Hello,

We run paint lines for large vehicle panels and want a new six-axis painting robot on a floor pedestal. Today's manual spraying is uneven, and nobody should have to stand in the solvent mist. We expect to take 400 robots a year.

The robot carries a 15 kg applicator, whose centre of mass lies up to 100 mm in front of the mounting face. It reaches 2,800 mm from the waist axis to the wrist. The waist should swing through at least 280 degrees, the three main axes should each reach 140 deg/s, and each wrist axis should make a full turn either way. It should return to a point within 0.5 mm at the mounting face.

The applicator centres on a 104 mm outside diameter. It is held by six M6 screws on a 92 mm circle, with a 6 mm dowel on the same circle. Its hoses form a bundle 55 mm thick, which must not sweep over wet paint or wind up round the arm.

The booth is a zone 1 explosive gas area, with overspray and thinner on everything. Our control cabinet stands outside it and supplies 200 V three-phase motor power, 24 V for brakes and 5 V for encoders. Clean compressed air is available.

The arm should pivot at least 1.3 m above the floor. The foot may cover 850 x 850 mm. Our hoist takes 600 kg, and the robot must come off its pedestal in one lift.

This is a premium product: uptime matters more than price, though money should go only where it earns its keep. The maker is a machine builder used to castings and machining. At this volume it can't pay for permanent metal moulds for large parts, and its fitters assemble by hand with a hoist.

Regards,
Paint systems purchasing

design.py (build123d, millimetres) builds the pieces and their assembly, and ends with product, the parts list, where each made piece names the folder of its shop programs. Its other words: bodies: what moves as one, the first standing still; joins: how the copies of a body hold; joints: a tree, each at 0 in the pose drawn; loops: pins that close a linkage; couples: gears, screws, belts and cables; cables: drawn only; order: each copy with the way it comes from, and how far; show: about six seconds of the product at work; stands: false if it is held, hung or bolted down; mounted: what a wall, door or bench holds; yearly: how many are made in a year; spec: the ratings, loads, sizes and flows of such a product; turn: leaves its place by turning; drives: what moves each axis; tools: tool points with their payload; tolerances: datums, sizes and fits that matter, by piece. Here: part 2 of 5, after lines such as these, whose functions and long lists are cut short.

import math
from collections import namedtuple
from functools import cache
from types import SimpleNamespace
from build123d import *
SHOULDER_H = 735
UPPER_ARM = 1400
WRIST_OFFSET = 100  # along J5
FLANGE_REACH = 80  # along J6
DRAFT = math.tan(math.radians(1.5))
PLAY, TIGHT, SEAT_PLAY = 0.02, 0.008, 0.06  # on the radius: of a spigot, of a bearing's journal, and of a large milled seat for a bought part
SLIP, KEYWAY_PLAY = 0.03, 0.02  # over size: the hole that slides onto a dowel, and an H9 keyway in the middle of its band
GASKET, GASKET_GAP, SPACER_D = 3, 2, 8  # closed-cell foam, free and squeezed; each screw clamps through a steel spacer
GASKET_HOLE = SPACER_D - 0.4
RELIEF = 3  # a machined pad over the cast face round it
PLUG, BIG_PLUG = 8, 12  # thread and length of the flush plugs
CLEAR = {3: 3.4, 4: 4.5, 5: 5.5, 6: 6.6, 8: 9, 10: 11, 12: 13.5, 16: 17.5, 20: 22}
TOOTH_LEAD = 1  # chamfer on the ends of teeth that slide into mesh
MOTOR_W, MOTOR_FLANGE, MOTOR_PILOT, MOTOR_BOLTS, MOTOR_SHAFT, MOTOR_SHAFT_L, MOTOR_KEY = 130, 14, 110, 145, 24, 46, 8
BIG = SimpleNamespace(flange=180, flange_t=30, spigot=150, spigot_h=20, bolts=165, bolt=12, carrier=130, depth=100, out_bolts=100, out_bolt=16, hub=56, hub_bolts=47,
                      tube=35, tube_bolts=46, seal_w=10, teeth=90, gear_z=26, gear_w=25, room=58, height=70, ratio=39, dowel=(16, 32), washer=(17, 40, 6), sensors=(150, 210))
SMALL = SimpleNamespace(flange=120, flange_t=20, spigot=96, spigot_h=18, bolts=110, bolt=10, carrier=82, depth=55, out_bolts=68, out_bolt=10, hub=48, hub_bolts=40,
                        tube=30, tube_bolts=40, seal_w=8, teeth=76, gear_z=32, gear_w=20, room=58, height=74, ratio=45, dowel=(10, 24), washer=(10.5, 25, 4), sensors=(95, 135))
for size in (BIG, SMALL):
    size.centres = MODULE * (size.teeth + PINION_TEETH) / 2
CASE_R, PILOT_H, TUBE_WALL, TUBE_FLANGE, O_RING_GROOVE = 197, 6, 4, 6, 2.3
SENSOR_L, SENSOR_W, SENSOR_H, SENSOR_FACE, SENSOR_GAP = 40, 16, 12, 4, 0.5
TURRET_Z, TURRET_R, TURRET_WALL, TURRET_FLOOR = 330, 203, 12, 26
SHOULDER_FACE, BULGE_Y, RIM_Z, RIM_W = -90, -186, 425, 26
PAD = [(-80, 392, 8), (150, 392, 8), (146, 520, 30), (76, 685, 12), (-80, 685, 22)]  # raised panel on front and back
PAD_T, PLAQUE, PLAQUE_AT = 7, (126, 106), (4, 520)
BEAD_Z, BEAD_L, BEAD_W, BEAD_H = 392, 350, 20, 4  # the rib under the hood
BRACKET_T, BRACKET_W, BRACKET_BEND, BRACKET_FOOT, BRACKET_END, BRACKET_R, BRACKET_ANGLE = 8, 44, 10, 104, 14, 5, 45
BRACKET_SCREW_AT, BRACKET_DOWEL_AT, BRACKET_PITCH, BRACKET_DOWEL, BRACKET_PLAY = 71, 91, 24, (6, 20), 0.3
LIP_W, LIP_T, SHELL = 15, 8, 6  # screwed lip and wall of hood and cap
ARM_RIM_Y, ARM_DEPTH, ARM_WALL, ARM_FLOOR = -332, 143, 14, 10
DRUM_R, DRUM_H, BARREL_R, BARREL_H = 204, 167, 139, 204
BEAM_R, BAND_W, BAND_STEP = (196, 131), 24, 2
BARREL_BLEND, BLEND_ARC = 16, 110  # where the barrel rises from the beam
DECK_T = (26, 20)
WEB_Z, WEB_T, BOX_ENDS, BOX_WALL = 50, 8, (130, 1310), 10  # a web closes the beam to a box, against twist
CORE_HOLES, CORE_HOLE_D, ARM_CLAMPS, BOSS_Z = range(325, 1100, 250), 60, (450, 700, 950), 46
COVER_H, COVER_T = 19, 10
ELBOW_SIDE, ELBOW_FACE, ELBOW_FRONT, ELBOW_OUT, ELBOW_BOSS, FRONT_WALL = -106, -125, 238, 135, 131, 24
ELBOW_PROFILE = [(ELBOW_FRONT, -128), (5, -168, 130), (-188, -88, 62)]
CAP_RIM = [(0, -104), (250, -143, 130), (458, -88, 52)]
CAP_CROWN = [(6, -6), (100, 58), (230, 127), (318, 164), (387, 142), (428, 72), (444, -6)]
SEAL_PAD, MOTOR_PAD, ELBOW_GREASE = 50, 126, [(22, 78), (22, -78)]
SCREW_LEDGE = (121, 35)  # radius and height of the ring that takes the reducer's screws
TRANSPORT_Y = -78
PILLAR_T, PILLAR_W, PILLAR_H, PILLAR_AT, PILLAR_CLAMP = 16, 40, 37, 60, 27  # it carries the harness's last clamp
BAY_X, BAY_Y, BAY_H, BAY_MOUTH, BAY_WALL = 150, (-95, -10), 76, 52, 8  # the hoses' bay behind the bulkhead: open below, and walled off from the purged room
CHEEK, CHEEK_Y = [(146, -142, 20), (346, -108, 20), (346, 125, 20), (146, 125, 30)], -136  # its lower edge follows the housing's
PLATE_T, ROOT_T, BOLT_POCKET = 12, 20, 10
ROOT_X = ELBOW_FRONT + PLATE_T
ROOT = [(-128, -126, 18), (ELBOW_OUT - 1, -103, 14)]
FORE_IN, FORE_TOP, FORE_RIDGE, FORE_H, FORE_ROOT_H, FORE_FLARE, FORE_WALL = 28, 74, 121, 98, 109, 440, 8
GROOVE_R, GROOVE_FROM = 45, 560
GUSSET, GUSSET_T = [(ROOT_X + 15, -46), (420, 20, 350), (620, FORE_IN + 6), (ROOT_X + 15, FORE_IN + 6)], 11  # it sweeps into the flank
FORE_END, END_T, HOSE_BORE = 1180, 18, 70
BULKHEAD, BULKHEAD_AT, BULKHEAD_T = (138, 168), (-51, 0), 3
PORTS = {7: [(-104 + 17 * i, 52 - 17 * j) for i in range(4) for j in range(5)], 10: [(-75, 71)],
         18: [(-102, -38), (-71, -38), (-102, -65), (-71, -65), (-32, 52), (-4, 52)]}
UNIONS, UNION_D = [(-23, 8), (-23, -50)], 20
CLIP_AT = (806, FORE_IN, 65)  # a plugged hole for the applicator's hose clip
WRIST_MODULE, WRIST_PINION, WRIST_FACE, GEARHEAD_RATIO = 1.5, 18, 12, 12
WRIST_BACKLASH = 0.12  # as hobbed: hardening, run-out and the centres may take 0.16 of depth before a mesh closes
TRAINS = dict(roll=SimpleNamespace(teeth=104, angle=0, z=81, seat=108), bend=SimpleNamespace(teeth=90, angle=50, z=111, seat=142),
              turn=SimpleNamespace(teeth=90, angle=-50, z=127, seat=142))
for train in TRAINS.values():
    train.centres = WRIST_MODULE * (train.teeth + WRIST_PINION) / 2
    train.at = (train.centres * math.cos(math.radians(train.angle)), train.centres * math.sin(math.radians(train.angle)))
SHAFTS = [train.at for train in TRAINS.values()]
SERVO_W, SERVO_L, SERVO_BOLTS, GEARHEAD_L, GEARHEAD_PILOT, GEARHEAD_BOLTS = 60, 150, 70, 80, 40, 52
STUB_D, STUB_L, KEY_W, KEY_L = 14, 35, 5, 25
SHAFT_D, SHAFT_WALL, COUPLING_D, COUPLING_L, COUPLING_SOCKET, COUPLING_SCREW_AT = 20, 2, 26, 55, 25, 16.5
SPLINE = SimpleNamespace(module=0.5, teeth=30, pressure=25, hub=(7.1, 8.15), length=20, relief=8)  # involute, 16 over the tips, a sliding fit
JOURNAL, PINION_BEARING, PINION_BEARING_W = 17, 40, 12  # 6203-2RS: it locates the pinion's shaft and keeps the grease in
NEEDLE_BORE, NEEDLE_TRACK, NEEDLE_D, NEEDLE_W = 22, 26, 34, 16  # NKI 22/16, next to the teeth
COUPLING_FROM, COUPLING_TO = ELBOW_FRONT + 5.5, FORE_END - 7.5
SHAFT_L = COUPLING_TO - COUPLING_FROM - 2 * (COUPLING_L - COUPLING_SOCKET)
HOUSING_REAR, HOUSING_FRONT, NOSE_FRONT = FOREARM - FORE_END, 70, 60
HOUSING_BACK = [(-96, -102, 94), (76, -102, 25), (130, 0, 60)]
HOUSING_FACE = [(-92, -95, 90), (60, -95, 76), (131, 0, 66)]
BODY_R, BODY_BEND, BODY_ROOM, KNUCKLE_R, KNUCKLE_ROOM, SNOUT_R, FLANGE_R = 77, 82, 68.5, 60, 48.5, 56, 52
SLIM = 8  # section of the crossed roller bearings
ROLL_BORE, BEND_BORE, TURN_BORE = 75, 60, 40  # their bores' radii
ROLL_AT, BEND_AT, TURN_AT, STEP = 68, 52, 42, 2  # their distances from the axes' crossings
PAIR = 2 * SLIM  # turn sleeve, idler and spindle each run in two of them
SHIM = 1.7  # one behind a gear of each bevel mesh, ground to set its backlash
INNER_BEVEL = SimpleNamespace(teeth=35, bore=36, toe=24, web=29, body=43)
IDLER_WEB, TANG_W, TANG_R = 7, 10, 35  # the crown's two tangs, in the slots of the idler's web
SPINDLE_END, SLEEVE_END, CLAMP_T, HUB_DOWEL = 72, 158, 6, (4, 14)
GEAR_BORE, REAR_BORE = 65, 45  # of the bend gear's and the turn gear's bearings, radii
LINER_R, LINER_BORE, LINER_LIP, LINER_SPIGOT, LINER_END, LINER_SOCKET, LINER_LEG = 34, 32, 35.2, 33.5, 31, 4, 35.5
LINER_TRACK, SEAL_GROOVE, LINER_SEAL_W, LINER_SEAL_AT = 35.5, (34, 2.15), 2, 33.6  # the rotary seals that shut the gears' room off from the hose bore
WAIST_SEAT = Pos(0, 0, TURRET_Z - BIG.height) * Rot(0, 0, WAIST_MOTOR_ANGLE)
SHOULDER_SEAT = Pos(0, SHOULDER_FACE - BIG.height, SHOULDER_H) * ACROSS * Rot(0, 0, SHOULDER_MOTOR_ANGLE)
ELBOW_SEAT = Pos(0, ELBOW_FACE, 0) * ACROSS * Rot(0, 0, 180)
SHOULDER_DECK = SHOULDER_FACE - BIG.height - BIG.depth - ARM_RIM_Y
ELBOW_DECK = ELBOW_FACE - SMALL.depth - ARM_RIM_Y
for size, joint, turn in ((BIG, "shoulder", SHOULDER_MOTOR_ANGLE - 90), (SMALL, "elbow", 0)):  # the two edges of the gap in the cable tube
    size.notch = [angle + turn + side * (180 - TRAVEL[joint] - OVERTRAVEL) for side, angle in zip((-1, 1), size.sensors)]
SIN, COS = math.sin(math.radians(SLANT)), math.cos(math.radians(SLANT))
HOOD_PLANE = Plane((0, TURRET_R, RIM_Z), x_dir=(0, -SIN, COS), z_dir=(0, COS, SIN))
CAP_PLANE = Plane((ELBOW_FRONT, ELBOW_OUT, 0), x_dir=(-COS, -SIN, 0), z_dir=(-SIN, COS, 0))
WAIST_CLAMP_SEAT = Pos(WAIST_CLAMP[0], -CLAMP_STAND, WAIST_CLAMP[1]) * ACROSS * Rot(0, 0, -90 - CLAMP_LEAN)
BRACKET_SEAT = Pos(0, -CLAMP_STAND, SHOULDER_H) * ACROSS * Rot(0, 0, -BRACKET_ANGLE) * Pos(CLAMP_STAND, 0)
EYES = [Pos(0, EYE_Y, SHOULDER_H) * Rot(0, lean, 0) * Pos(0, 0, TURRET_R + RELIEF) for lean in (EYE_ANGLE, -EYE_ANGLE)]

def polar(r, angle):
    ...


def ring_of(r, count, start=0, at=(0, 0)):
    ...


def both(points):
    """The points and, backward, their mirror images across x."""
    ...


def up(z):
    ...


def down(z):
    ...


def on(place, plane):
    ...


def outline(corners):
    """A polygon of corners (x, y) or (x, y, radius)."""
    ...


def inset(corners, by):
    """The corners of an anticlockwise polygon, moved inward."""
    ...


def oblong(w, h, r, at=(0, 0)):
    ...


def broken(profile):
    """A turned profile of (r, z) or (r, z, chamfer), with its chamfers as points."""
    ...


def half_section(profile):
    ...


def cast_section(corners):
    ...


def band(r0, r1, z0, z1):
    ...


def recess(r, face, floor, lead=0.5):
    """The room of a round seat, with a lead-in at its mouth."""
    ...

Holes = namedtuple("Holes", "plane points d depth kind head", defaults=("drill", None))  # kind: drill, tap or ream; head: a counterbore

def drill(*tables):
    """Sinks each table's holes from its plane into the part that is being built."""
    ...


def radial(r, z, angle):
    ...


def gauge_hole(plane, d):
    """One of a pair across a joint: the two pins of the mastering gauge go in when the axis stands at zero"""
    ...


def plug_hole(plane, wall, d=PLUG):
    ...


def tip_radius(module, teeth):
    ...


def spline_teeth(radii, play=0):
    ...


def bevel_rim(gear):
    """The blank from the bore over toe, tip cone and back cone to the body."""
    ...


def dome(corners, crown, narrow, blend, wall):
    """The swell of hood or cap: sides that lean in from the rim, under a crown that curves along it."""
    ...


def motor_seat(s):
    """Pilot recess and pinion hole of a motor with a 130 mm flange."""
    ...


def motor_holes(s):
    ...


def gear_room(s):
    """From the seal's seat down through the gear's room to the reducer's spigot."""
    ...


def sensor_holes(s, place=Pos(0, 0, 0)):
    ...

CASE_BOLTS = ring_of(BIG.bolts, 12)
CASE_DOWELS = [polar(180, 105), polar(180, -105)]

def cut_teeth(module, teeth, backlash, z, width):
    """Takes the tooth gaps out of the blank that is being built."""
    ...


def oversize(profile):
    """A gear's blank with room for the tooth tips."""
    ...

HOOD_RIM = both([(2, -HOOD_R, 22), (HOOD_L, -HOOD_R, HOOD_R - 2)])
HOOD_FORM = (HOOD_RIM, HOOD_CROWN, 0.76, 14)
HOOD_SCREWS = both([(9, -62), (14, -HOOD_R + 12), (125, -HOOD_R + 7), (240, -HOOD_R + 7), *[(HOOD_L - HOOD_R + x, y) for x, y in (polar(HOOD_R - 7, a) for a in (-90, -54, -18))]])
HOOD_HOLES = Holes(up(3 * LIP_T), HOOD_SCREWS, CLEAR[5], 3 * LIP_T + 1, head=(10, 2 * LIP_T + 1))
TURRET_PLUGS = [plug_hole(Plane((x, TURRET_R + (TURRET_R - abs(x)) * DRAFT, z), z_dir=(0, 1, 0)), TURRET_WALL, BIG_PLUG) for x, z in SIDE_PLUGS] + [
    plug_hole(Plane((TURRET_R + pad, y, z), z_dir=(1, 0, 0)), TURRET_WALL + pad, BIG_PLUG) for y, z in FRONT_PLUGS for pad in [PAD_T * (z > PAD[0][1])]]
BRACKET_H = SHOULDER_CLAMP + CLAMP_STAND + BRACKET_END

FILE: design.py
BRACKET_HOLES = dict(screws=Holes(up(BRACKET_T), both([(BRACKET_SCREW_AT, BRACKET_PITCH / 2)]), CLEAR[6], BRACKET_T + 1),
                     dowels=Holes(up(BRACKET_T), both([(BRACKET_DOWEL_AT, BRACKET_PITCH / 2)]), BRACKET_DOWEL[0] + BRACKET_PLAY, BRACKET_T + 1),
                     clamp=Holes(radial(0, BRACKET_H - BRACKET_END, 180), [(0, 0)], 8, BRACKET_T + 3, "tap"))
TURRET_HOLES = dict(
    **{f"{name} {what}": Holes(on(seat, down(BIG.height)), points, d, depth, kind) for name, seat in (("waist", WAIST_SEAT), ("shoulder", SHOULDER_SEAT))
       for what, points, d, depth, kind in (("bolts", CASE_BOLTS[1:], 12, TURRET_FLOOR + 4, "tap"), ("dowels", CASE_DOWELS, 10 + SLIP, 16, "ream"))},
    hood=Holes(HOOD_PLANE, HOOD_SCREWS, 5, 13, "tap"),
    clamp=Holes(Plane(WAIST_CLAMP_SEAT), [(0, 0)], 8, 13, "tap"), bracket=Holes(Plane(BRACKET_SEAT), BRACKET_HOLES["screws"].points, 6, 14, "tap"),
    bracket_dowels=Holes(Plane(BRACKET_SEAT), BRACKET_HOLES["dowels"].points, BRACKET_DOWEL[0], BRACKET_DOWEL[1] - BRACKET_T, "ream"),
    earth=Holes(Plane((0, SHOULDER_FACE + TURRET_FLOOR, SHOULDER_H + 135), x_dir=(-1, 0, 0), z_dir=(0, 1, 0)), [(0, 0)], 5, 11, "tap"),
    **{f"eye {k}": Holes(Plane(at), [(0, 0)], 16, 31, "tap") for k, at in enumerate(EYES)})


def tombstone(wall, floor):
    """The turret seen along the shoulder axis."""
    r = TURRET_R - wall
    with BuildSketch(Plane.XZ) as sketch:
        with BuildLine():
            Polyline((r, SHOULDER_H), (r, floor), (-r, floor), (-r, SHOULDER_H))
            ThreePointArc((-r, SHOULDER_H), (0, SHOULDER_H + r), (r, SHOULDER_H))
        make_face()
    return sketch.sketch


def turret_body(wall, floor):
    """Round over the waist gear on the arm's side, square under the hood, and round over the shoulder."""
    r = TURRET_R - wall
    with BuildPart() as body:
        with BuildSketch(up(floor)) as plan:
            with BuildLine():
                ThreePointArc((-r, SHOULDER_FACE + wall / 2), (0, BULGE_Y + wall), (r, SHOULDER_FACE + wall / 2))
                Polyline((r, SHOULDER_FACE + wall / 2), (r, r), (0, r + r * DRAFT), (-r, r), (-r, SHOULDER_FACE + wall / 2))
            make_face()
            fillet([v for v in plan.vertices() if v.Y > 0 and abs(v.X) > 1], 22 - wall)
        extrude(amount=SHOULDER_H)
        extrude(tombstone(wall, floor), 300, both=True, mode=Mode.INTERSECT)
    return body.part


def bead_section(x):
    """The rib narrows from the parting, with the wall's draft."""
    wall, half = TURRET_R + (TURRET_R - abs(x)) * DRAFT, BEAD_W / 2 - abs(x) * DRAFT
    return Plane.YZ.offset(x) * Pos(wall, BEAD_Z) * outline(both([(-1, -half), (BEAD_H, BEAD_H - half)]))


def turret_skin(stock=0):
    with BuildPart() as skin:
        add(turret_body(0, TURRET_Z + RELIEF))
        revolve(half_section([(0, TURRET_Z - stock), (CASE_R + 1, TURRET_Z - stock), (CASE_R + 1, TURRET_Z + 12), (CASE_R - 20, TURRET_Z + 48), (0, TURRET_Z + 48)]), Axis.Z)
        with BuildSketch(Plane.XZ.offset(-SHOULDER_FACE - RELIEF)):  # room for the shoulder gear
            with Locations((0, SHOULDER_H)):
                Circle(DRUM_R + 5)
                Rectangle(600, 260)
        extrude(amount=200, mode=Mode.SUBTRACT)
        with Locations(SHOULDER_SEAT * Pos(0, 0, BIG.height - stock)):
            Cylinder(CASE_R + 1, stock + 2 * RELIEF, align=(Align.CENTER, Align.CENTER, Align.MIN))
        with Locations(*EYES):
            Cone(24, 19, 7, align=(Align.CENTER, Align.CENTER, Align.MAX))
        for way in (1, -1):
            face = lambda out: Plane.YZ.offset(way * (TURRET_R + out))
            loft([face(-1) * outline(PAD), face(PAD_T) * outline(inset(PAD, PAD_T))], ruled=True)
            plaque = oblong(*PLAQUE, 8, PLAQUE_AT)
            loft([face(2) * outline(inset(plaque, 3)), face(PAD_T + 1) * outline(plaque)], ruled=True, mode=Mode.SUBTRACT)
        loft([bead_section(x) for x in (-BEAD_L / 2, 0, BEAD_L / 2)], ruled=True)
        split(bisect_by=HOOD_PLANE.offset(stock), keep=Keep.BOTTOM)
    return skin.part


def drive_window():
    """The opening for cables and motor."""
    with BuildSketch() as sketch:
        Circle(118)
        with Locations((BIG.centres, 0)):
            RectangleRounded(MOTOR_W + 8, MOTOR_W + 8, 18)
    return sketch.sketch


def turret_room():
    with BuildPart() as room:
        add(turret_body(TURRET_WALL, TURRET_Z + TURRET_FLOOR))
        with BuildSketch(Plane.XZ.offset(-SHOULDER_FACE - TURRET_FLOOR)):
            with Locations((0, SHOULDER_H)):
                Circle(DRUM_R + 5 + TURRET_WALL)
                Rectangle(600, 260 + 2 * TURRET_WALL)
        extrude(amount=200, mode=Mode.SUBTRACT)
        with Locations(*[at * Pos(0, 0, -8) for at in EYES]):  # bosses under the lifting eyes
            Cone(15, 21, 37, align=(Align.CENTER, Align.CENTER, Align.MAX), mode=Mode.SUBTRACT)
        split(bisect_by=HOOD_PLANE.offset(-20), keep=Keep.BOTTOM)
        extrude(HOOD_PLANE.offset(10) * outline(inset(HOOD_RIM, RIM_W)), -31)
        for seat in (WAIST_SEAT, SHOULDER_SEAT):
            extrude(on(seat, up(BIG.height - 10)) * drive_window(), TURRET_FLOOR + 11)
    return room.part


def make_turret():
    with BuildPart() as turret:
        add(turret_skin())
        add(turret_room(), mode=Mode.SUBTRACT)
        drill(*TURRET_HOLES.values(), *TURRET_PLUGS)
    return turret.part


def make_clamp_bracket():
    """A bent strap; its foot lies on the shoulder's wall, and its leg runs beside the shoulder's axis"""
    with BuildPart() as bracket:
        section = [(0, 0, BRACKET_BEND + BRACKET_T), (BRACKET_FOOT, 0), (BRACKET_FOOT, BRACKET_T), (BRACKET_T, BRACKET_T, BRACKET_BEND), (BRACKET_T, BRACKET_H), (0, BRACKET_H)]
        extrude(Plane.XZ * outline(section), BRACKET_W / 2, both=True)
        fillet(bracket.edges().filter_by(Axis.Z).group_by(Axis.X)[-1] + bracket.edges().filter_by(Axis.X).group_by(Axis.Z)[-1], BRACKET_R)
        drill(*BRACKET_HOLES.values())
    return bracket.part


def shell_skin(form, stock=0):
    """A thin cast dome on a lip, before it is hollowed."""
    with BuildPart() as skin:
        add(dome(*form, 0))
        split(bisect_by=up(1), keep=Keep.TOP)
        loft([up(z) * outline(inset(form[0], z * DRAFT)) for z in (-stock, LIP_T)], ruled=True)
    return skin.part


def shell(form, holes):
    with BuildPart() as cover:
        add(shell_skin(form))
        add(dome(*form, SHELL), mode=Mode.SUBTRACT)
        drill(holes)
    return cover.part


def make_hood():
    return shell(HOOD_FORM, HOOD_HOLES)


def gasket(rim, inner, screws):
    with BuildPart() as sheet:
        with BuildSketch():
            add(rim)
            add(inner, mode=Mode.SUBTRACT)
            with Locations(*screws):
                Circle(GASKET_HOLE / 2, mode=Mode.SUBTRACT)
        extrude(amount=GASKET)
    return sheet.part


def make_hood_gasket():
    return gasket(outline(HOOD_RIM), outline(inset(HOOD_RIM, LIP_W + 3)), HOOD_SCREWS)


# ---------------------------------------------------------------- upper arm
def beam_half(x):
    return BEAM_R[0] + (BEAM_R[1] - BEAM_R[0]) * x / UPPER_ARM


def beam(x0, x1, by, *radius):
    return both([(x0, by - beam_half(x0), *radius), (x1, by - beam_half(x1), *radius)])


def arm_outline(by=0.0):
    with BuildSketch() as sketch:
        add(outline(beam(0, UPPER_ARM, by)))
        Circle(DRUM_R - by)
        with Locations(Pos(UPPER_ARM, 0) * Rot(0, 0, 180)):
            Circle(BARREL_R - by)
        fillet(sketch.vertices(), 60 + by)
    return sketch.sketch


COVER_SCREWS = both([*[polar(DRUM_R - 7, a) for a in (-160, -120)], *[(x, 7 - beam_half(x)) for x in range(90, 1300, 150)],
                     *[(UPPER_ARM + x, y) for x, y in (polar(BARREL_R - 7, a) for a in (-80, -27))]])
COVER_HOLES = Holes(up(COVER_H), COVER_SCREWS, CLEAR[5], COVER_H + 1, head=(10, 11))
HUBS = [(0, BIG, SHOULDER_DECK, DECK_T[0], DRUM_R, DRUM_H), (UPPER_ARM, SMALL, ELBOW_DECK, DECK_T[1], BARREL_R, BARREL_H)]
ARM_HOLES = dict(cover=Holes(down(0), COVER_SCREWS, 5, 13, "tap"),
                 clamp=Holes(down(BOSS_Z), [(x, 0) for x in ARM_CLAMPS], 8, 15, "tap"), earth=Holes(down(SHOULDER_DECK - DECK_T[0]), [(0, 72)], 5, 11, "tap"),
                 shoulder_gauge=gauge_hole(radial(DRUM_R - 4, DRUM_H - 12, -45), 6), elbow_gauge=gauge_hole(on(Pos(UPPER_ARM, 0), radial(BARREL_R - 5.5, BARREL_H - 14, 180)), 6),
                 **{name + " dowel": Holes(up(deck), [(x + s.out_bolts, 0)], s.dowel[0], s.dowel[1] / 2, "ream") for name, (x, s, deck, *_) in zip(("shoulder", "elbow"), HUBS)},
                 **{name: Holes(down(deck - t), ring_of(s.out_bolts, 12, 15, (x, 0)), CLEAR[s.out_bolt], t + 1) for name, (x, s, deck, t, _, _) in zip(("shoulder", "elbow"), HUBS)})


def arm_room(stock=0):
    """The closed box behind the web, the harness's channel in front of it, and the well for the elbow's screws."""
    floor, back, well = ARM_DEPTH - ARM_FLOOR, WEB_Z + WEB_T, BARREL_R - ARM_WALL - 6
    elbow = Axis((UPPER_ARM, 0, 0), (0, 0, 1))
    with BuildPart() as room:
        loft([up(z) * outline(beam(*BOX_ENDS, BOX_WALL + z * DRAFT, 12)) for z in (back, floor)], ruled=True)
        fillet(room.edges().group_by(Axis.Z)[0] + room.edges().group_by(Axis.Z)[-1], 6)
        revolve(cast_section([(0, back - 1), (DRUM_R - 30, back - 1), (DRUM_R - 2, floor + 2), (0, floor + 2)]), Axis.Z, mode=Mode.SUBTRACT)
        revolve(Pos(UPPER_ARM, 0) * cast_section(band(0, well + WEB_T, WEB_Z, ARM_DEPTH)), elbow, mode=Mode.SUBTRACT)
        with BuildPart():
            loft([up(z) * arm_outline(ARM_WALL + z * DRAFT) for z in (-10, WEB_Z)], ruled=True)
            fillet(edges().group_by(Axis.Z)[-1], 3)
        revolve(Pos(UPPER_ARM, 0) * cast_section([(0, WEB_Z - 1), (well, WEB_Z - 1), (well - 2, floor, 8), (0, floor)]), elbow)
        with Locations(*[(x, 0, WEB_Z + WEB_T / 2) for x in CORE_HOLES]):  # they hold the box's core, and let the purge air through it
            Cylinder(CORE_HOLE_D / 2, WEB_T + 2)
        for x, s, deck, t, *_ in HUBS:
            pad, under = s.out_bolts + s.washer[1] / 2 + 2, deck - t + 4
            revolve(Pos(x, 0) * cast_section([(0, deck - t - stock), (pad - 1, deck - t - stock), (pad, deck - t), (pad + 10, under + 1), (0, under + 1)]),
                    Axis((x, 0, 0), (0, 0, 1)), mode=Mode.SUBTRACT)
        with Locations(*[(x, 0, BOSS_Z) for x in ARM_CLAMPS]):  # bosses for the harness clamps
            Cone(9, 13, WEB_Z + 1 - BOSS_Z, align=(Align.CENTER, Align.CENTER, Align.MIN), mode=Mode.SUBTRACT)
    return room.part


def arm_skin(stock=0):
    """A tapering beam with a drum and a well for each reducer."""
    with BuildPart() as arm:
        loft([up(z) * outline(beam(0, UPPER_ARM, z * DRAFT)) for z in (-stock, ARM_DEPTH)], ruled=True)
        fillet([e for e in arm.edges().group_by(Axis.Z)[-1] if e.length > 1000], 14)
        foot = BARREL_R - ARM_DEPTH * DRAFT - 2
        cove = [(foot - 4, ARM_DEPTH - 1), (foot + BARREL_BLEND + 2, ARM_DEPTH - 1), (foot + 2, ARM_DEPTH + 1, BARREL_BLEND), (foot - 1, ARM_DEPTH + BARREL_BLEND + 2), (foot - 4, ARM_DEPTH + BARREL_BLEND + 2)]
        revolve(Pos(UPPER_ARM, 0) * Rot(0, 0, 180 - BLEND_ARC / 2) * cast_section(cove), Axis((UPPER_ARM, 0, 0), (0, 0, 1)), BLEND_ARC)
        for x, s, deck, t, r, h in HUBS:
            rim = [(r - BAND_W * DRAFT, BAND_W), (r - BAND_W * DRAFT - BAND_STEP, BAND_W + BAND_STEP)] if s is SMALL else []
            drum = [(0, -stock), (r + stock * DRAFT, -stock), *rim, (r - h * DRAFT - (0.5 if rim else 0), h, 3), (0, h)]
            revolve(Pos(x, 0) * Rot(0, 0, 180 * (x > 0)) * cast_section(drum), Axis((x, 0, 0), (0, 0, 1)))
            hole, wide = s.tube_bolts + 11, s.flange + 3
            side = [(s.spigot + 8, deck + PILOT_H, 10), (wide, deck + 50, 10)] if s is BIG else [(wide, deck + PILOT_H, 6)]
            well = [(0, deck - t - 10), (hole, deck - t - 10), (hole + 2, deck + PILOT_H), *side, (wide + 1.5, h + 1), (0, h + 1)]
            revolve(Pos(x, 0) * cast_section(well), Axis((x, 0, 0), (0, 0, 1)), mode=Mode.SUBTRACT)
    return arm.part


def make_upper_arm():
    with BuildPart() as arm:
        add(arm_skin())
        add(arm_room(), mode=Mode.SUBTRACT)
        for x, s, deck, *_ in HUBS:
            revolve(Pos(x, 0) * half_section(recess(s.carrier + SEAT_PLAY, deck + PILOT_H, deck)), Axis((x, 0, 0), (0, 0, 1)), mode=Mode.SUBTRACT)
        drill(*ARM_HOLES.values())
    return arm.part


def cover_room():
    with BuildPart() as room:
        loft([up(z) * arm_outline(ARM_WALL + 1 + z / 4) for z in (-4, COVER_H - COVER_T)], ruled=True)
        fillet(room.edges().group_by(Axis.Z)[-1], 5)
    return room.part


def cover_skin(stock=0):
    with BuildPart() as cover:
        loft([up(z) * arm_outline(z * DRAFT) for z in (-stock, COVER_H)], ruled=True)
        fillet(cover.edges().group_by(Axis.Z)[-1], 8)
    return cover.part


def make_arm_cover():
    with BuildPart() as cover:
        add(cover_skin())
        add(cover_room(), mode=Mode.SUBTRACT)
        drill(COVER_HOLES)
    return cover.part


def make_arm_gasket():
    return gasket(arm_outline(), arm_outline(ARM_WALL), COVER_SCREWS)


# ---------------------------------------------------------------- elbow housing, cap and motor plate
CAP_OUTLINE = both([(2, CAP_RIM[0][1], 10), *CAP_RIM[1:]])
CAP_FORM = (CAP_OUTLINE, CAP_CROWN, 0.62, 20)
CAP_SCREWS = [tuple(outline(inset(CAP_OUTLINE, 7)).wire().closest_points(Vertex(x, y, 0))[0])[:2] for x, y in both([(5, -70), (70, -115), (170, -130), (270, -135), (370, -115), (447, -62)])]
CAP_HOLES = Holes(up(3 * LIP_T), CAP_SCREWS, CLEAR[5], 3 * LIP_T + 1, head=(10, 2 * LIP_T + 1))
ROOT_BOLTS = both([(-108, -104), (-62, -104), (100, -88), (116, -52)])
ROOT_DOWELS = [(-85, -106), (-85, 106)]
HOSE_WINDOW = oblong(BULKHEAD[0] - 16, BULKHEAD[1] - 12, 16, BULKHEAD_AT)
PLATE_WINDOW = [(min(y, BAY_Y[1]), z, r) for y, z, r in HOSE_WINDOW]
BAY = [(BAY_X, BAY_H, 12), (BAY_X, -2 * BAY_H), (BAY_X + BAY_MOUTH, -2 * BAY_H), (BAY_X + BAY_MOUTH, -BAY_H, 14), (ELBOW_FRONT + 10, -BAY_H), (ELBOW_FRONT + 10, BAY_H)]
PILLAR_SEAT = Pos(-PILLAR_AT, 0, SMALL.height)
PILLAR_HOLES = dict(screws=Holes(up(PILLAR_H), [(0, -13), (0, 13)], CLEAR[6], PILLAR_H + 1), clamp=Holes(radial(PILLAR_T / 2, PILLAR_CLAMP, 0), [(0, 0)], 8, PILLAR_T + 3, "tap"))
PAD_TONGUES = [(180, PILLAR_AT + PILLAR_T / 2 + 4, PILLAR_W + 6), *[(angle, SMALL.tube + SENSOR_L + 5, SENSOR_W + 6) for angle in SMALL.sensors]]  # angle, reach, width
# Fifteen screws hold the reducer's case by 4,400 N m at their least preload, and a dowel stands in the sixteenth place, under the pinion
ELBOW_DOWEL, *ELBOW_BOLTS = ring_of(SMALL.bolts, 16)
ELBOW_HOLES = dict(reducer=Holes(on(ELBOW_SEAT, down(0)), ELBOW_BOLTS, SMALL.bolt, 23, "tap"),
                   reducer_dowel=Holes(on(ELBOW_SEAT, down(0)), [ELBOW_DOWEL], 10 + SLIP, 16, "ream"),
                   eye=Holes(Plane((ELBOW_PROFILE[-1][0] - 1, TRANSPORT_Y, 0), x_dir=(0, 0, 1), z_dir=(-1, 0, 0)), [(0, 0)], 20, 40, "tap", head=(42, 6)),
                   motor=motor_holes(SMALL)._replace(plane=on(ELBOW_SEAT, up(SMALL.height))),
                   cap=Holes(CAP_PLANE, CAP_SCREWS, 5, 13, "tap"),
                   root=Holes(Plane.YZ.offset(ELBOW_FRONT), ROOT_BOLTS, 10, FRONT_WALL + 6, "tap"), dowels=Holes(Plane.YZ.offset(ELBOW_FRONT), ROOT_DOWELS, 8, 12, "ream"),
                   vent=Holes(Plane.XZ.offset(-ELBOW_SIDE), [(108, -112)], 22, 16, "tap", head=(30, 1)),
                   lifting=Holes(Plane(Pos(112, -48, 145) * Rot(-7, 7, 0)), [(0, 0)], BIG_PLUG, 22, "tap", head=(32, 2)),
                   pillar=Holes(Plane(ELBOW_SEAT * PILLAR_SEAT), PILLAR_HOLES["screws"].points, 6, 10, "tap"), sensor=sensor_holes(SMALL, ELBOW_SEAT),
                   gauge=gauge_hole(on(ELBOW_SEAT, radial(ELBOW_BOSS + 0.5, 8, 0)), 6),
                   grease=Holes(on(ELBOW_SEAT, up(SMALL.height - RELIEF)), ELBOW_GREASE, 6, 15, "tap"),
                   earth=Holes(on(ELBOW_SEAT * Rot(0, 0, 180), up(SMALL.height - RELIEF)), [(0, SMALL.spigot)], 5, 11, "tap"))


def elbow_sections(front, side_wall=0, rim_wall=0, floor=0):
    """The profile on the arm's side and the rim under the cap, both run out to x = front."""
    side = inset(both([(-x, *rest) for x, *rest in ELBOW_PROFILE]), side_wall)
    rim = inset(both(CAP_RIM), rim_wall)
    side[0], side[-1] = [(-front, p[1]) for p in (side[0], side[-1])]
    rim[0], rim[-1] = [((ELBOW_FRONT - front) / COS, p[1]) for p in (rim[0], rim[-1])]
    return [Plane((0, ELBOW_SIDE + floor, 0), x_dir=(-1, 0, 0), z_dir=(0, 1, 0)) * outline(side), CAP_PLANE * outline(rim)]


def elbow_skin(stock=0):
    side, rim = elbow_sections(ELBOW_FRONT + 40)
    with BuildPart() as skin:
        loft([side, rim, Pos(0, stock) * rim] if stock else [side, rim], ruled=True)
        revolve(ELBOW_SEAT * half_section([(0, -stock), (ELBOW_BOSS, -stock), (ELBOW_BOSS + 1, 15), (ELBOW_BOSS + 6, 20), (0, 20)]), Axis.Y)
        with BuildPart():
            loft([Plane.XZ.offset(-ELBOW_SIDE - 1) * outline(CHEEK), Plane.XZ.offset(-CHEEK_Y) * outline(inset(CHEEK, 2))], ruled=True)
            fillet(edges().group_by(Axis.Y)[0], 16)
        split(bisect_by=Plane.YZ.offset(ELBOW_FRONT + stock), keep=Keep.BOTTOM)
    return skin.part


def elbow_room(stock=0):
    side, rim = elbow_sections(ELBOW_FRONT - FRONT_WALL, 11, 19, 11)
    with BuildPart() as room:
        loft([side, rim, Pos(0, stock + 1) * rim], ruled=True)
        with BuildSketch(on(ELBOW_SEAT, up(SMALL.height - RELIEF))):  # the gear's case
            Circle(SMALL.spigot + 8)
            with Locations((SMALL.centres + 20, 0)):
                RectangleRounded(MOTOR_W + 40, MOTOR_W + 2, 12)
        extrude(amount=-SMALL.height, mode=Mode.SUBTRACT)
        revolve(ELBOW_SEAT * half_section([(0, 0), (SCREW_LEDGE[0], 0), (*SCREW_LEDGE, 3), (0, SCREW_LEDGE[1])]), Axis.Y, mode=Mode.SUBTRACT)
        with BuildSketch(on(ELBOW_SEAT, up(SMALL.height + stock))):  # pads for the seal, the pillar, the two sensors and the motor
            Circle(SEAL_PAD)
            for angle, reach, width in PAD_TONGUES:
                RectangleRounded(reach, width, 5, rotation=angle, align=(Align.MIN, Align.CENTER))
            with Locations((SMALL.centres, 0)):
                RectangleRounded(MOTOR_PAD, MOTOR_PAD, 14)
        extrude(amount=-stock - 2 * RELIEF, mode=Mode.SUBTRACT)
        with BuildSketch(Plane.YZ.offset(ELBOW_FRONT + 10)):  # the way in for the wrist motors
            with Locations(*SHAFTS):
                RectangleRounded(SERVO_W + 6, SERVO_W + 6, 6)
            with Locations((BAY_Y[1] + BAY_WALL, 0)):
                RectangleRounded(67, 2 * 90, 4, align=(Align.MIN, Align.CENTER))
        extrude(amount=-FRONT_WALL - 40)
        walls = inset([*BAY[:2], (ELBOW_FRONT + 10, -2 * BAY_H), BAY[-1]], -BAY_WALL)
        extrude(Plane.XZ.offset(-BAY_Y[1] - BAY_WALL) * outline(walls), BAY_Y[1] - BAY_Y[0] + 2 * BAY_WALL, mode=Mode.SUBTRACT)
        extrude(Plane.XZ.offset(-BAY_Y[1]) * outline(BAY), BAY_Y[1] - BAY_Y[0])
    return room.part


def make_elbow_housing():
    with BuildPart() as housing:
        add(elbow_skin())
        add(elbow_room(), mode=Mode.SUBTRACT)
        room = broken([(ELBOW_BOSS, 0), (ELBOW_BOSS, SMALL.height), *gear_room(SMALL)])[2:]
        revolve(ELBOW_SEAT * half_section([(0, SMALL.height), *room, (0, 0)]), Axis.Y, mode=Mode.SUBTRACT)
        revolve(ELBOW_SEAT * Pos(SMALL.centres, 0) * half_section(motor_seat(SMALL)), Axis((-SMALL.centres, 0, 0), (0, 1, 0)), mode=Mode.SUBTRACT)
        drill(*ELBOW_HOLES.values())
    return housing.part


def make_clamp_pillar():
    with BuildPart() as pillar:
        with BuildSketch():
            Rectangle(PILLAR_T, PILLAR_W)
        extrude(amount=PILLAR_H)
        drill(*PILLAR_HOLES.values())
    return pillar.part


def make_elbow_cap():
    return shell(CAP_FORM, CAP_HOLES)


def make_cap_gasket():
    return gasket(outline(CAP_OUTLINE), outline(inset(CAP_OUTLINE, LIP_W + 1)), CAP_SCREWS)

PLATE_HOLES = dict(bolts=Holes(up(PLATE_T), ROOT_BOLTS, CLEAR[10], PLATE_T + 1), dowels=Holes(up(PLATE_T), ROOT_DOWELS, 8 + SLIP, PLATE_T + 1, "ream"),
                   gearheads=Holes(up(PLATE_T), [p for at in SHAFTS for p in ring_of(GEARHEAD_BOLTS / 2, 4, 45, at)], CLEAR[5], PLATE_T + 1, head=(9.5, 5.5)))


def make_motor_plate():
    with BuildPart() as plate:
        with BuildSketch():
            add(outline(both(ROOT)))
            add(outline(PLATE_WINDOW), mode=Mode.SUBTRACT)
            with Locations(*SHAFTS):
                Circle(GEARHEAD_PILOT / 2, mode=Mode.SUBTRACT)
        extrude(amount=PLATE_T)
        drill(*PLATE_HOLES.values())
    return plate.part


# ---------------------------------------------------------------- forearm
WRIST_BOLTS = [polar(70, a) for a in (90, 150, -150, -90)]
WRIST_DOWELS, WRIST_DOWEL, DOWEL_PROUD = [polar(86, 125), polar(86, -125)], (8, 45), 28  # they guide the wrist before its three splines enter
CORNER_SCREWS = [(70, 87), (70, -87)]
BULKHEAD_SCREWS = [c[:2] for c in oblong(BULKHEAD[0] - 14, BULKHEAD[1] - 14, 0, BULKHEAD_AT)]
ROOT_FACE = Plane.YZ.offset(ROOT_X + ROOT_T)
# The seats of the washers at both ends are cored, and skimmed with a back spot facer, which no step says
FOREARM_HOLES = dict(root=Holes(ROOT_FACE, ROOT_BOLTS, CLEAR[10], ROOT_T + 1, head=(22, BOLT_POCKET)),
                     root_dowels=Holes(Plane((ROOT_X, 0, 0), x_dir=(0, 1, 0), z_dir=(-1, 0, 0)), ROOT_DOWELS, 8 + SLIP, 12, "ream"),
                     bulkhead=Holes(ROOT_FACE, BULKHEAD_SCREWS, 4, 11, "tap"),
                     wrist=Holes(Plane((FORE_END - END_T, 0, 0), x_dir=(0, 1, 0), z_dir=(-1, 0, 0)), WRIST_BOLTS, CLEAR[8], END_T + 1, head=(18, 2)),
                     corners=Holes(Plane.YZ.offset(FORE_END), CORNER_SCREWS, 6, 12, "tap"),
                     dowels=Holes(Plane.YZ.offset(FORE_END), WRIST_DOWELS, WRIST_DOWEL[0], END_T + 1, "ream"))
# A key reaches each drive shaft's set screws through a port in the edge of the root flange
KEY_PORTS = [Plane((COUPLING_FROM + COUPLING_SCREW_AT, *at), z_dir=(0, *polar(1, angle))).offset((ROOT[1][0] - at[0]) / math.cos(math.radians(angle))) for at, angle in zip(SHAFTS, (0, 8, -8))]
KEY_DUCTS = [Holes(plane.offset(0.5), [(0, 0)], 6.8, 60) for plane in KEY_PORTS[1:]]
FOREARM_PLUGS = [plug_hole(Plane(CLIP_AT, z_dir=(0, -1, 0)), FORE_WALL), *[plug_hole(plane, 2 * PLUG + 2) for plane in KEY_PORTS]]


def forearm_section(x, half, wall=0):
    """Flat toward the hoses, with two facets over the drive shafts."""
    return Plane.YZ.offset(x) * outline(inset(both([(FORE_IN, -half, 5), (FORE_TOP, 2 - half, 12), (FORE_RIDGE, 0, 28)]), wall))


def hose_groove(wall, end):
    r = GROOVE_R + wall
    return outline([(GROOVE_FROM - 160, 0), (GROOVE_FROM - 160, r - 25), (GROOVE_FROM + 60, r, 600), (end, r), (end, 0)])


def forearm_skin(stock=0):
    with BuildPart() as skin:
        loft([forearm_section(ROOT_X + 10, FORE_ROOT_H), forearm_section(FORE_FLARE, FORE_H), forearm_section(FORE_END - 10, FORE_H)], ruled=True)
        revolve(Rot(180, 0, 0) * hose_groove(0, FORE_END), Axis.X, mode=Mode.SUBTRACT)
        with BuildSketch(ROOT_FACE):
            add(outline(both(ROOT)))
            add(outline(HOSE_WINDOW), mode=Mode.SUBTRACT)
        extrude(amount=-ROOT_T - stock)
        with BuildPart():
            extrude(Plane.YZ.offset(FORE_END - END_T) * outline(both(HOUSING_BACK)), END_T + stock)
            fillet(edges().group_by(Axis.X)[0], 3)
        for z in (FORE_H - 1 - GUSSET_T, 1 - FORE_H):
            extrude(up(z) * outline(GUSSET), GUSSET_T)
    return skin.part


def forearm_room():
    with BuildPart() as room:
        loft([forearm_section(x, half, FORE_WALL) for x, half in ((ROOT_X - 10, FORE_H + 6), (FORE_FLARE, FORE_H), (FORE_END - END_T, FORE_H))], ruled=True)
        revolve(Rot(180, 0, 0) * hose_groove(FORE_WALL, FORE_END), Axis.X, mode=Mode.SUBTRACT)
        with BuildSketch(Plane.YZ.offset(FORE_END + 10)):
            with Locations(*SHAFTS):
                Circle(COUPLING_D / 2 + 2.5)
            Circle(HOSE_BORE / 2)
        extrude(amount=-END_T - 11)
    return room.part


def make_forearm():
    with BuildPart() as forearm:
        add(forearm_skin())
        add(forearm_room(), mode=Mode.SUBTRACT)
        drill(*FOREARM_HOLES.values(), *FOREARM_PLUGS, *KEY_DUCTS)
    return forearm.part


def make_bulkhead():
    with BuildPart() as plate:
        extrude(outline(oblong(*BULKHEAD, 7, BULKHEAD_AT)), BULKHEAD_T)
        for d, points in {CLEAR[4]: BULKHEAD_SCREWS, UNION_D + 0.5: UNIONS, **PORTS}.items():
            with Locations(*points):
                Hole(d / 2)
    return plate.part


# Each shaft is fast to its gearhead by a key and two set screws. Its front end floats on the pinion's greased spline, which takes the 0.2 that the forearm grows more than it.
# The slender tube flexes to take up what its two stubs are out of line. Each shaft is straightened after welding, which no step says
def coupling(r, lead):
    return [(r, 0, lead), (COUPLING_D / 2, 0, 1), (COUPLING_D / 2, COUPLING_L, 0.5), (SHAFT_D / 2 + PLAY, COUPLING_L, 0.5), (SHAFT_D / 2 + PLAY, COUPLING_L - COUPLING_SOCKET), (r, COUPLING_L - COUPLING_SOCKET)]


COUPLING, SPLINE_SLEEVE = coupling(STUB_D / 2, 1), coupling(SPLINE.hub[0], 3)
COUPLING_SCREWS = [Holes(radial(COUPLING_D / 2, COUPLING_SCREW_AT, angle), [(0, 0)], 6, 9, "tap") for angle in (120, 240)]
COUPLING_KEYWAY = STUB_D / 2 + 2.3  # DIN 6885


def make_shaft_end():
    with BuildPart() as end:
        revolve(half_section(COUPLING), Axis.Z)
        Box(COUPLING_KEYWAY, KEY_W + KEYWAY_PLAY, 200, align=(Align.MIN, Align.CENTER, Align.CENTER), mode=Mode.SUBTRACT)
        drill(*COUPLING_SCREWS)
    return end.part


def make_spline_sleeve():
    with BuildPart() as sleeve:
        revolve(half_section(SPLINE_SLEEVE), Axis.Z)
        extrude(Face(spline_teeth(SPLINE.hub)), COUPLING_L, dir=(0, 0, 1), mode=Mode.SUBTRACT)
    return sleeve.part


def make_drive_tube():
    with BuildPart() as tube:
        revolve(half_section(band(SHAFT_D / 2 - SHAFT_WALL, SHAFT_D / 2, 0, SHAFT_L)), Axis.Z)
    return tube.part


# ---------------------------------------------------------------- wrist
NOSE_SCREWS = ring_of(ROLL_BORE + SLIM + 4.5, 14, 90)
HOUSING_FLOOR, GEAR_HUB = TRAINS["turn"].seat, 98
FLUTE_FLOOR = HOUSING_REAR - 30
HOUSING_HOLES = dict(bolts=Holes(up(HOUSING_REAR), WRIST_BOLTS, 8, 21, "tap"), dowels=Holes(up(HOUSING_REAR), WRIST_DOWELS, WRIST_DOWEL[0] + PLAY, DOWEL_PROUD + 1, "ream"),
                     corners=Holes(down(FLUTE_FLOOR - 1), CORNER_SCREWS, CLEAR[6], HOUSING_REAR - FLUTE_FLOOR + 2, head=(12, 1)),
                     nose=Holes(down(HOUSING_FRONT), NOSE_SCREWS, 4, 17, "tap"), gauge=gauge_hole(radial(94, 115, 180), 3),
                     vent=plug_hole(radial(98, 125, 90), 27))  # where spent grease comes out
NOSE_HOLES = Holes(down(NOSE_FRONT), NOSE_SCREWS, CLEAR[4], HOUSING_FRONT - NOSE_FRONT + 1)  # the roll body is turned to reach those under its bend
NOSE_SEAT = ROLL_BORE + SLIM + PLAY  # the housing carries the roll bearing, and the nose centres on it and clamps it
SEAL_TRACK, ROLL_LAND, NOSE_LIP = BODY_R - 0.5, ROLL_BORE + 5.5, 2  # the roll seal lies behind the nose's lip
NOSE_BORE = [(BODY_R, NOSE_FRONT, 0.3), (BODY_R, NOSE_FRONT + NOSE_LIP), (ROLL_LAND, NOSE_FRONT + NOSE_LIP), (ROLL_LAND, ROLL_AT, 0.3), (NOSE_SEAT, ROLL_AT), (NOSE_SEAT, HOUSING_FRONT, 0.5)]
# The pinions go in from the rear. Their pockets end behind the seats of the roll bearing and the bend gear's bearing, which are whole all round
LINER_FLANGE, POCKET_R, POCKET_END, PINION_WAY, GEAR_ROOM = 40, 16, 2, NEEDLE_D / 2 + 0.5, 70.5
PINION_SEAT, NEEDLE_SEAT = PINION_BEARING / 2 - 0.006, NEEDLE_D / 2 - 0.02  # N7 and R7: the outer rings are pressed in
BEND_SEAT, TURN_SEAT, FLOAT = GEAR_BORE + SLIM + PLAY, REAR_BORE + SLIM + PLAY, 0.3  # the gears' outer rings slide in, and float along the axis


def housing_room():
    """The gears' room, a chamber behind their floor, and the way for the hoses."""
    low, high, roll = HOUSING_FLOOR + NEEDLE_W + 4, HOUSING_REAR - 28, TRAINS["roll"]
    with BuildPart() as room:
        revolve(cast_section([(0, NOSE_FRONT), (GEAR_ROOM - 2, NOSE_FRONT), (GEAR_ROOM - 3.5, HOUSING_FLOOR - 2.5, 4), (REAR_BORE + 5, HOUSING_FLOOR - 2.5), (REAR_BORE + 5, low, 3),
                              (76, low, 8), (76, high, 8), (LINER_TRACK - 2, high), (LINER_TRACK - 3, HOUSING_REAR + 10), (0, HOUSING_REAR + 10)]), Axis.Z)
        extrude(up(low + 2) * outline(oblong(80, 50, 20, (roll.centres - 26, 0))), high - low - 4)
    return room.part


def housing_skin(stock=0):
    with BuildPart() as housing:
        front, rear = up(HOUSING_FRONT) * outline(both(HOUSING_FACE)), up(HOUSING_REAR) * outline(both(HOUSING_BACK))
        loft([Pos(0, 0, -stock) * front, front, rear, Pos(0, 0, stock) * rear] if stock else [front, rear], ruled=True)
        for at in CORNER_SCREWS:  # flutes down to the two outer screws
            flute = Pos(*at) * Rot(0, 0, math.copysign(55, at[1]))
            loft([flute * (up(z) * outline(both([(-r, -r, r - 0.5), (40, -r - 8)]))) for z, r in ((NOSE_FRONT, 10), (FLUTE_FLOOR - 1, 7))], ruled=True, mode=Mode.SUBTRACT)
    return housing.part


def make_wrist_housing():
    with BuildPart() as housing:
        add(housing_skin())
        add(housing_room(), mode=Mode.SUBTRACT)
        for room in (recess(NOSE_SEAT, HOUSING_FRONT, ROLL_AT + SLIM), band(0, ROLL_LAND, 0, GEAR_HUB), band(0, GEAR_ROOM, 0, HOUSING_FLOOR),
                     recess(BEND_SEAT, GEAR_HUB, GEAR_HUB + SLIM + FLOAT), recess(TURN_SEAT, HOUSING_FLOOR, HOUSING_FLOOR + SLIM + FLOAT),
                     recess(LINER_FLANGE, HOUSING_REAR, HOUSING_REAR - 5), recess(LINER_TRACK, HOUSING_REAR - 5, FLUTE_FLOOR, 1)):
            revolve(half_section(room), Axis.Z, mode=Mode.SUBTRACT)
        for t in TRAINS.values():
            for room in (band(0, POCKET_R, t.z - POCKET_END, HOUSING_REAR), band(0, PINION_WAY, t.seat + NEEDLE_W, HOUSING_REAR), recess(NEEDLE_SEAT, t.seat + NEEDLE_W, t.seat, 0.4),
                         recess(PINION_SEAT, HOUSING_REAR, HOUSING_REAR - PINION_BEARING_W)):
                revolve(Pos(*t.at) * half_section(room), Axis((*t.at, 0), (0, 0, 1)), mode=Mode.SUBTRACT)
        drill(*HOUSING_HOLES.values())
    return housing.part


def make_wrist_nose():
    with BuildPart() as nose:
        extrude(up(NOSE_FRONT) * outline(both(HOUSING_FACE)), HOUSING_FRONT - NOSE_FRONT)
        chamfer(nose.edges().group_by(Axis.Z)[0], 1)
        bore = broken([(200, HOUSING_FRONT), (200, NOSE_FRONT), *NOSE_BORE])[2:]
        revolve(half_section([(0, NOSE_FRONT), *bore, (0, HOUSING_FRONT)]), Axis.Z, mode=Mode.SUBTRACT)
        drill(NOSE_HOLES)
    return nose.part


JOURNAL_R, NEEDLE_JOURNAL, JOURNAL_END = JOURNAL / 2 + 0.005, NEEDLE_BORE / 2 + 0.01, HOUSING_REAR + 3  # m5 and n5
PINION_NECK, PINION_SHANK, PINION_END = 11.6, 10.5, JOURNAL_END + SPLINE.relief + SPLINE.length
CLIP_GROOVE = (16.2 / 2, HOUSING_REAR, HOUSING_REAR + 1.1)  # DIN 471 for 17 mm
SPLINE_R = tip_radius(SPLINE.module, SPLINE.teeth)
SPLINE_RELIEF = (SPLINE_R - 1.2, JOURNAL_END, JOURNAL_END + SPLINE.relief)  # where the hob runs out
DRAW_HOLE = Holes(up(PINION_END), [(0, 0)], 6, 12, "tap")  # a screw in it draws the shaft into its ball bearing, or the pinion out of the housing


def wrist_pinion_blank(t):
    tip, back, shoulder = tip_radius(WRIST_MODULE, WRIST_PINION), t.z + WRIST_FACE + 1, HOUSING_REAR - PINION_BEARING_W
    return [(0, t.z - 1), (tip, t.z - 1, TOOTH_LEAD), (tip, back), (PINION_NECK, back), (PINION_NECK, t.seat), (NEEDLE_JOURNAL, t.seat), (NEEDLE_JOURNAL, t.seat + NEEDLE_W),
            (PINION_SHANK, t.seat + NEEDLE_W + 1), (PINION_SHANK, shoulder), (JOURNAL_R, shoulder), (JOURNAL_R, JOURNAL_END, 0.3), (SPLINE_R, JOURNAL_END),
            (SPLINE_R, PINION_END, TOOTH_LEAD), (0, PINION_END)]


def wrist_pinion(t):
    with BuildPart() as pinion:
        revolve(half_section(oversize(wrist_pinion_blank(t))), Axis.Z)
        cut_teeth(WRIST_MODULE, WRIST_PINION, WRIST_BACKLASH, t.z - 1, WRIST_FACE + 2)
        for r, *sides in (CLIP_GROOVE, SPLINE_RELIEF):
            revolve(half_section(band(r, JOURNAL, *sides)), Axis.Z, mode=Mode.SUBTRACT)
        extrude(up(PINION_END) * Face(Wire.make_circle(JOURNAL), [spline_teeth((SPLINE_R - 2.25 * SPLINE.module, SPLINE_R + 0.1), PLAY)]), SPLINE.length, dir=(0, 0, -1), mode=Mode.SUBTRACT)
        drill(DRAW_HOLE)
    return pinion.part


def make_roll_pinion():
    return wrist_pinion(TRAINS["roll"])


def make_bend_pinion():
    return wrist_pinion(TRAINS["bend"])


def make_turn_pinion():
    return wrist_pinion(TRAINS["turn"])


# Roll gear and bend driver each clamp the inner ring of their own bearing and the outer ring of the next one inward, which stands STEP proud and centres them.
# The bend gear sits on its driver's spigot and three pins, the turn gear on its sleeve and two keys. Both go on at the bench, each with a bearing
# that steadies it in the housing, and the roll group goes in as one cartridge
NECK_END = ROLL_AT + SLIM
SLEEVE_PAIR = NECK_END + 2 * STEP - PAIR
BEND_HUB, TURN_HUB = GEAR_BORE + 0.02, REAR_BORE + 0.02  # ground press fits, 0.04 tight
GEAR_SPIGOT, HUB_BORE = TURN_BORE + 9.5, TURN_BORE + TIGHT + PLAY  # ground slip fits
ROLL_BACK, BEND_BACK, TURN_BACK = (t.z + WRIST_FACE for t in TRAINS.values())
ROLL_TIP, BEND_TIP, TURN_TIP = (tip_radius(WRIST_MODULE, t.teeth) for t in TRAINS.values())
ROLL_GEAR = [(BEND_BORE + SLIM, NECK_END, 0.3), (ROLL_TIP, NECK_END), (ROLL_TIP, ROLL_BACK, TOOTH_LEAD), (BEND_BORE + 6, ROLL_BACK, 0.5), (BEND_BORE + 6, NECK_END + STEP), (BEND_BORE + SLIM, NECK_END + STEP)]
DRIVER_BACK, HUB_FRONT = GEAR_HUB - 0.1, SLEEVE_PAIR + PAIR + 0.05
BEND_DRIVER = [(TURN_BORE + SLIM, NECK_END + STEP, 0.3), (BEND_BORE + 2.5, NECK_END + STEP, 0.3), (BEND_BORE + 2.5, DRIVER_BACK, 0.5), (GEAR_SPIGOT - PLAY, DRIVER_BACK),
               (GEAR_SPIGOT - PLAY, GEAR_HUB + 12, 1), (TURN_BORE + 6, GEAR_HUB + 12, 0.5), (TURN_BORE + 6, NECK_END + 2 * STEP), (TURN_BORE + SLIM, NECK_END + 2 * STEP)]
BEND_GEAR = [(GEAR_SPIGOT, GEAR_HUB, 0.5), (BEND_HUB, GEAR_HUB, 0.5), (BEND_HUB, GEAR_HUB + SLIM), (GEAR_BORE + 0.5, GEAR_HUB + SLIM), (GEAR_BORE + 0.5, TRAINS["bend"].z),
             (BEND_TIP, TRAINS["bend"].z), (BEND_TIP, BEND_BACK, TOOTH_LEAD), (GEAR_SPIGOT, BEND_BACK, 0.5)]
TURN_GEAR = [(HUB_BORE, HUB_FRONT, 0.5), (REAR_BORE, HUB_FRONT, 1.5), (REAR_BORE, TRAINS["turn"].z), (TURN_TIP, TRAINS["turn"].z), (TURN_TIP, TURN_BACK, TOOTH_LEAD), (REAR_BORE + 2, TURN_BACK),
             (REAR_BORE + 2, HOUSING_FLOOR), (TURN_HUB, HOUSING_FLOOR), (TURN_HUB, HOUSING_FLOOR + SLIM, 0.5), (HUB_BORE, HOUSING_FLOOR + SLIM, 0.5)]
SLEEVE_KEYS, HUB_KEYWAY = [radial(TURN_BORE - 3, TRAINS["turn"].z, angle) for angle in (0, 180)], TURN_BORE + 2.3  # DIN 6885 depths for a 5 x 5 key
SLEEVE_GROOVE = (76.5 / 2, HOUSING_FLOOR + SLIM + 0.05, HOUSING_FLOOR + SLIM + 2.7)  # DIN 471 for 80 mm
ROLL_GEAR_HOLES = dict(screws=Holes(up(ROLL_BACK), ring_of(ROLL_BORE - 3.5, 12, 15), CLEAR[3], ROLL_BACK - NECK_END + 1),
                       dowels=Holes(up(ROLL_BACK), ring_of(ROLL_BORE - 3.5, 4), HUB_DOWEL[0], ROLL_BACK - NECK_END + 1, "ream"))
DRIVER_SCREWS = Holes(up(DRIVER_BACK), ring_of(BEND_BORE - 6, 9, 20), CLEAR[4], DRIVER_BACK - NECK_END, head=(8, 8))
DRIVE_PIN, DRIVE_PIN_SEAT = (5.008, 20), 4.98  # 5 m6, pressed in; the holes of driver and gear are jig ground from their pilots
DRIVE_PINS = Holes(up(DRIVER_BACK), ring_of(56, 3), DRIVE_PIN_SEAT, 10, "ream")
PIN_HOLES = Holes(up(BEND_BACK), DRIVE_PINS.points, 5.03, BEND_BACK - GEAR_HUB + 1, "ream")


def hollow_gear(profile, t, z, holes):
    with BuildPart() as gear:
        revolve(half_section(oversize(profile)), Axis.Z)
        cut_teeth(WRIST_MODULE, t.teeth, WRIST_BACKLASH, z, t.z + WRIST_FACE - z)
        drill(*holes)
    return gear.part


def make_roll_gear():
    return hollow_gear(ROLL_GEAR, TRAINS["roll"], NECK_END, ROLL_GEAR_HOLES.values())


def make_bend_gear():
    return hollow_gear(BEND_GEAR, TRAINS["bend"], TRAINS["bend"].z, [PIN_HOLES])


def make_turn_gear():
    with BuildPart() as gear:
        add(hollow_gear(TURN_GEAR, TRAINS["turn"], TRAINS["turn"].z, []))
        Box(2 * HUB_KEYWAY, KEY_W, 2 * SLEEVE_END, mode=Mode.SUBTRACT)
    return gear.part


def make_bend_driver():
    return turned(BEND_DRIVER, DRIVER_SCREWS, DRIVE_PINS)


def inner_bevel(shoulder, *hub):
    """Teeth, a body up to the shoulder, the hub, and the lead-in to the ground track of the liner's collar and seal."""
    return [*bevel_rim(INNER_BEVEL), (INNER_BEVEL.body, shoulder), *hub, (LINER_TRACK, INNER_BEVEL.web + 1.5), (INNER_BEVEL.bore, INNER_BEVEL.web)]


BEND_FACE, SNOUT_FACE = BEND_AT + SLIM, TURN_AT + PAIR
TURN_JOURNAL, CROWN_SPIGOT, CROWN_SEAT = TURN_BORE + TIGHT, INNER_BEVEL.bore + TIGHT, INNER_BEVEL.bore - TIGHT
TRACK_END = LINER_LEG + 0.5
LINER_STOP = [(LINER_BORE, TRACK_END, 0.5), (LINER_TRACK, TRACK_END)]
CROWN_BACK, TANG_ROOT, TANG_TIP = WRIST_OFFSET - SNOUT_FACE, WRIST_OFFSET - TRACK_END - IDLER_WEB - 0.3, WRIST_OFFSET - TRACK_END - 0.3
TURN_SLEEVE = inner_bevel(SLEEVE_PAIR - SHIM, (TURN_JOURNAL, SLEEVE_PAIR - SHIM), (TURN_JOURNAL, SLEEVE_END, 0.5), (LINER_TRACK, SLEEVE_END, 1))
IDLER = inner_bevel(TURN_AT, (TURN_JOURNAL, TURN_AT), (TURN_JOURNAL, SNOUT_FACE - 0.2, 0.3), (CROWN_SEAT, SNOUT_FACE - 0.2, 0.5), (CROWN_SEAT, TRACK_END + IDLER_WEB),
                    (LINER_BORE, TRACK_END + IDLER_WEB), *LINER_STOP)
IDLER_CROWN = inner_bevel(CROWN_BACK, (CROWN_SPIGOT, CROWN_BACK), (CROWN_SPIGOT, TANG_ROOT, 0.5), (TANG_R, TANG_ROOT), (TANG_R, TANG_TIP, 0.3), (LINER_BORE, TANG_TIP, 0.3), *LINER_STOP)
SPINDLE = inner_bevel(TURN_AT - SHIM, (TURN_JOURNAL, TURN_AT - SHIM), (TURN_JOURNAL, SPINDLE_END, 0.5), (LINER_BORE, SPINDLE_END, 0.3), *LINER_STOP)
TANG_SLOT = (2 * TANG_R + 0.2, TANG_W + 0.01)
FLANGE_HOLES = dict(screws=Holes(up(FLANGE_REACH), ring_of(36.2, 9, 20), CLEAR[3], FLANGE_REACH - SPINDLE_END + 1, head=(6, 3.5)),
                    dowels=Holes(up(FLANGE_REACH), ring_of(36.2, 3), HUB_DOWEL[0] + SLIP, FLANGE_REACH - SPINDLE_END + 1, "ream"))
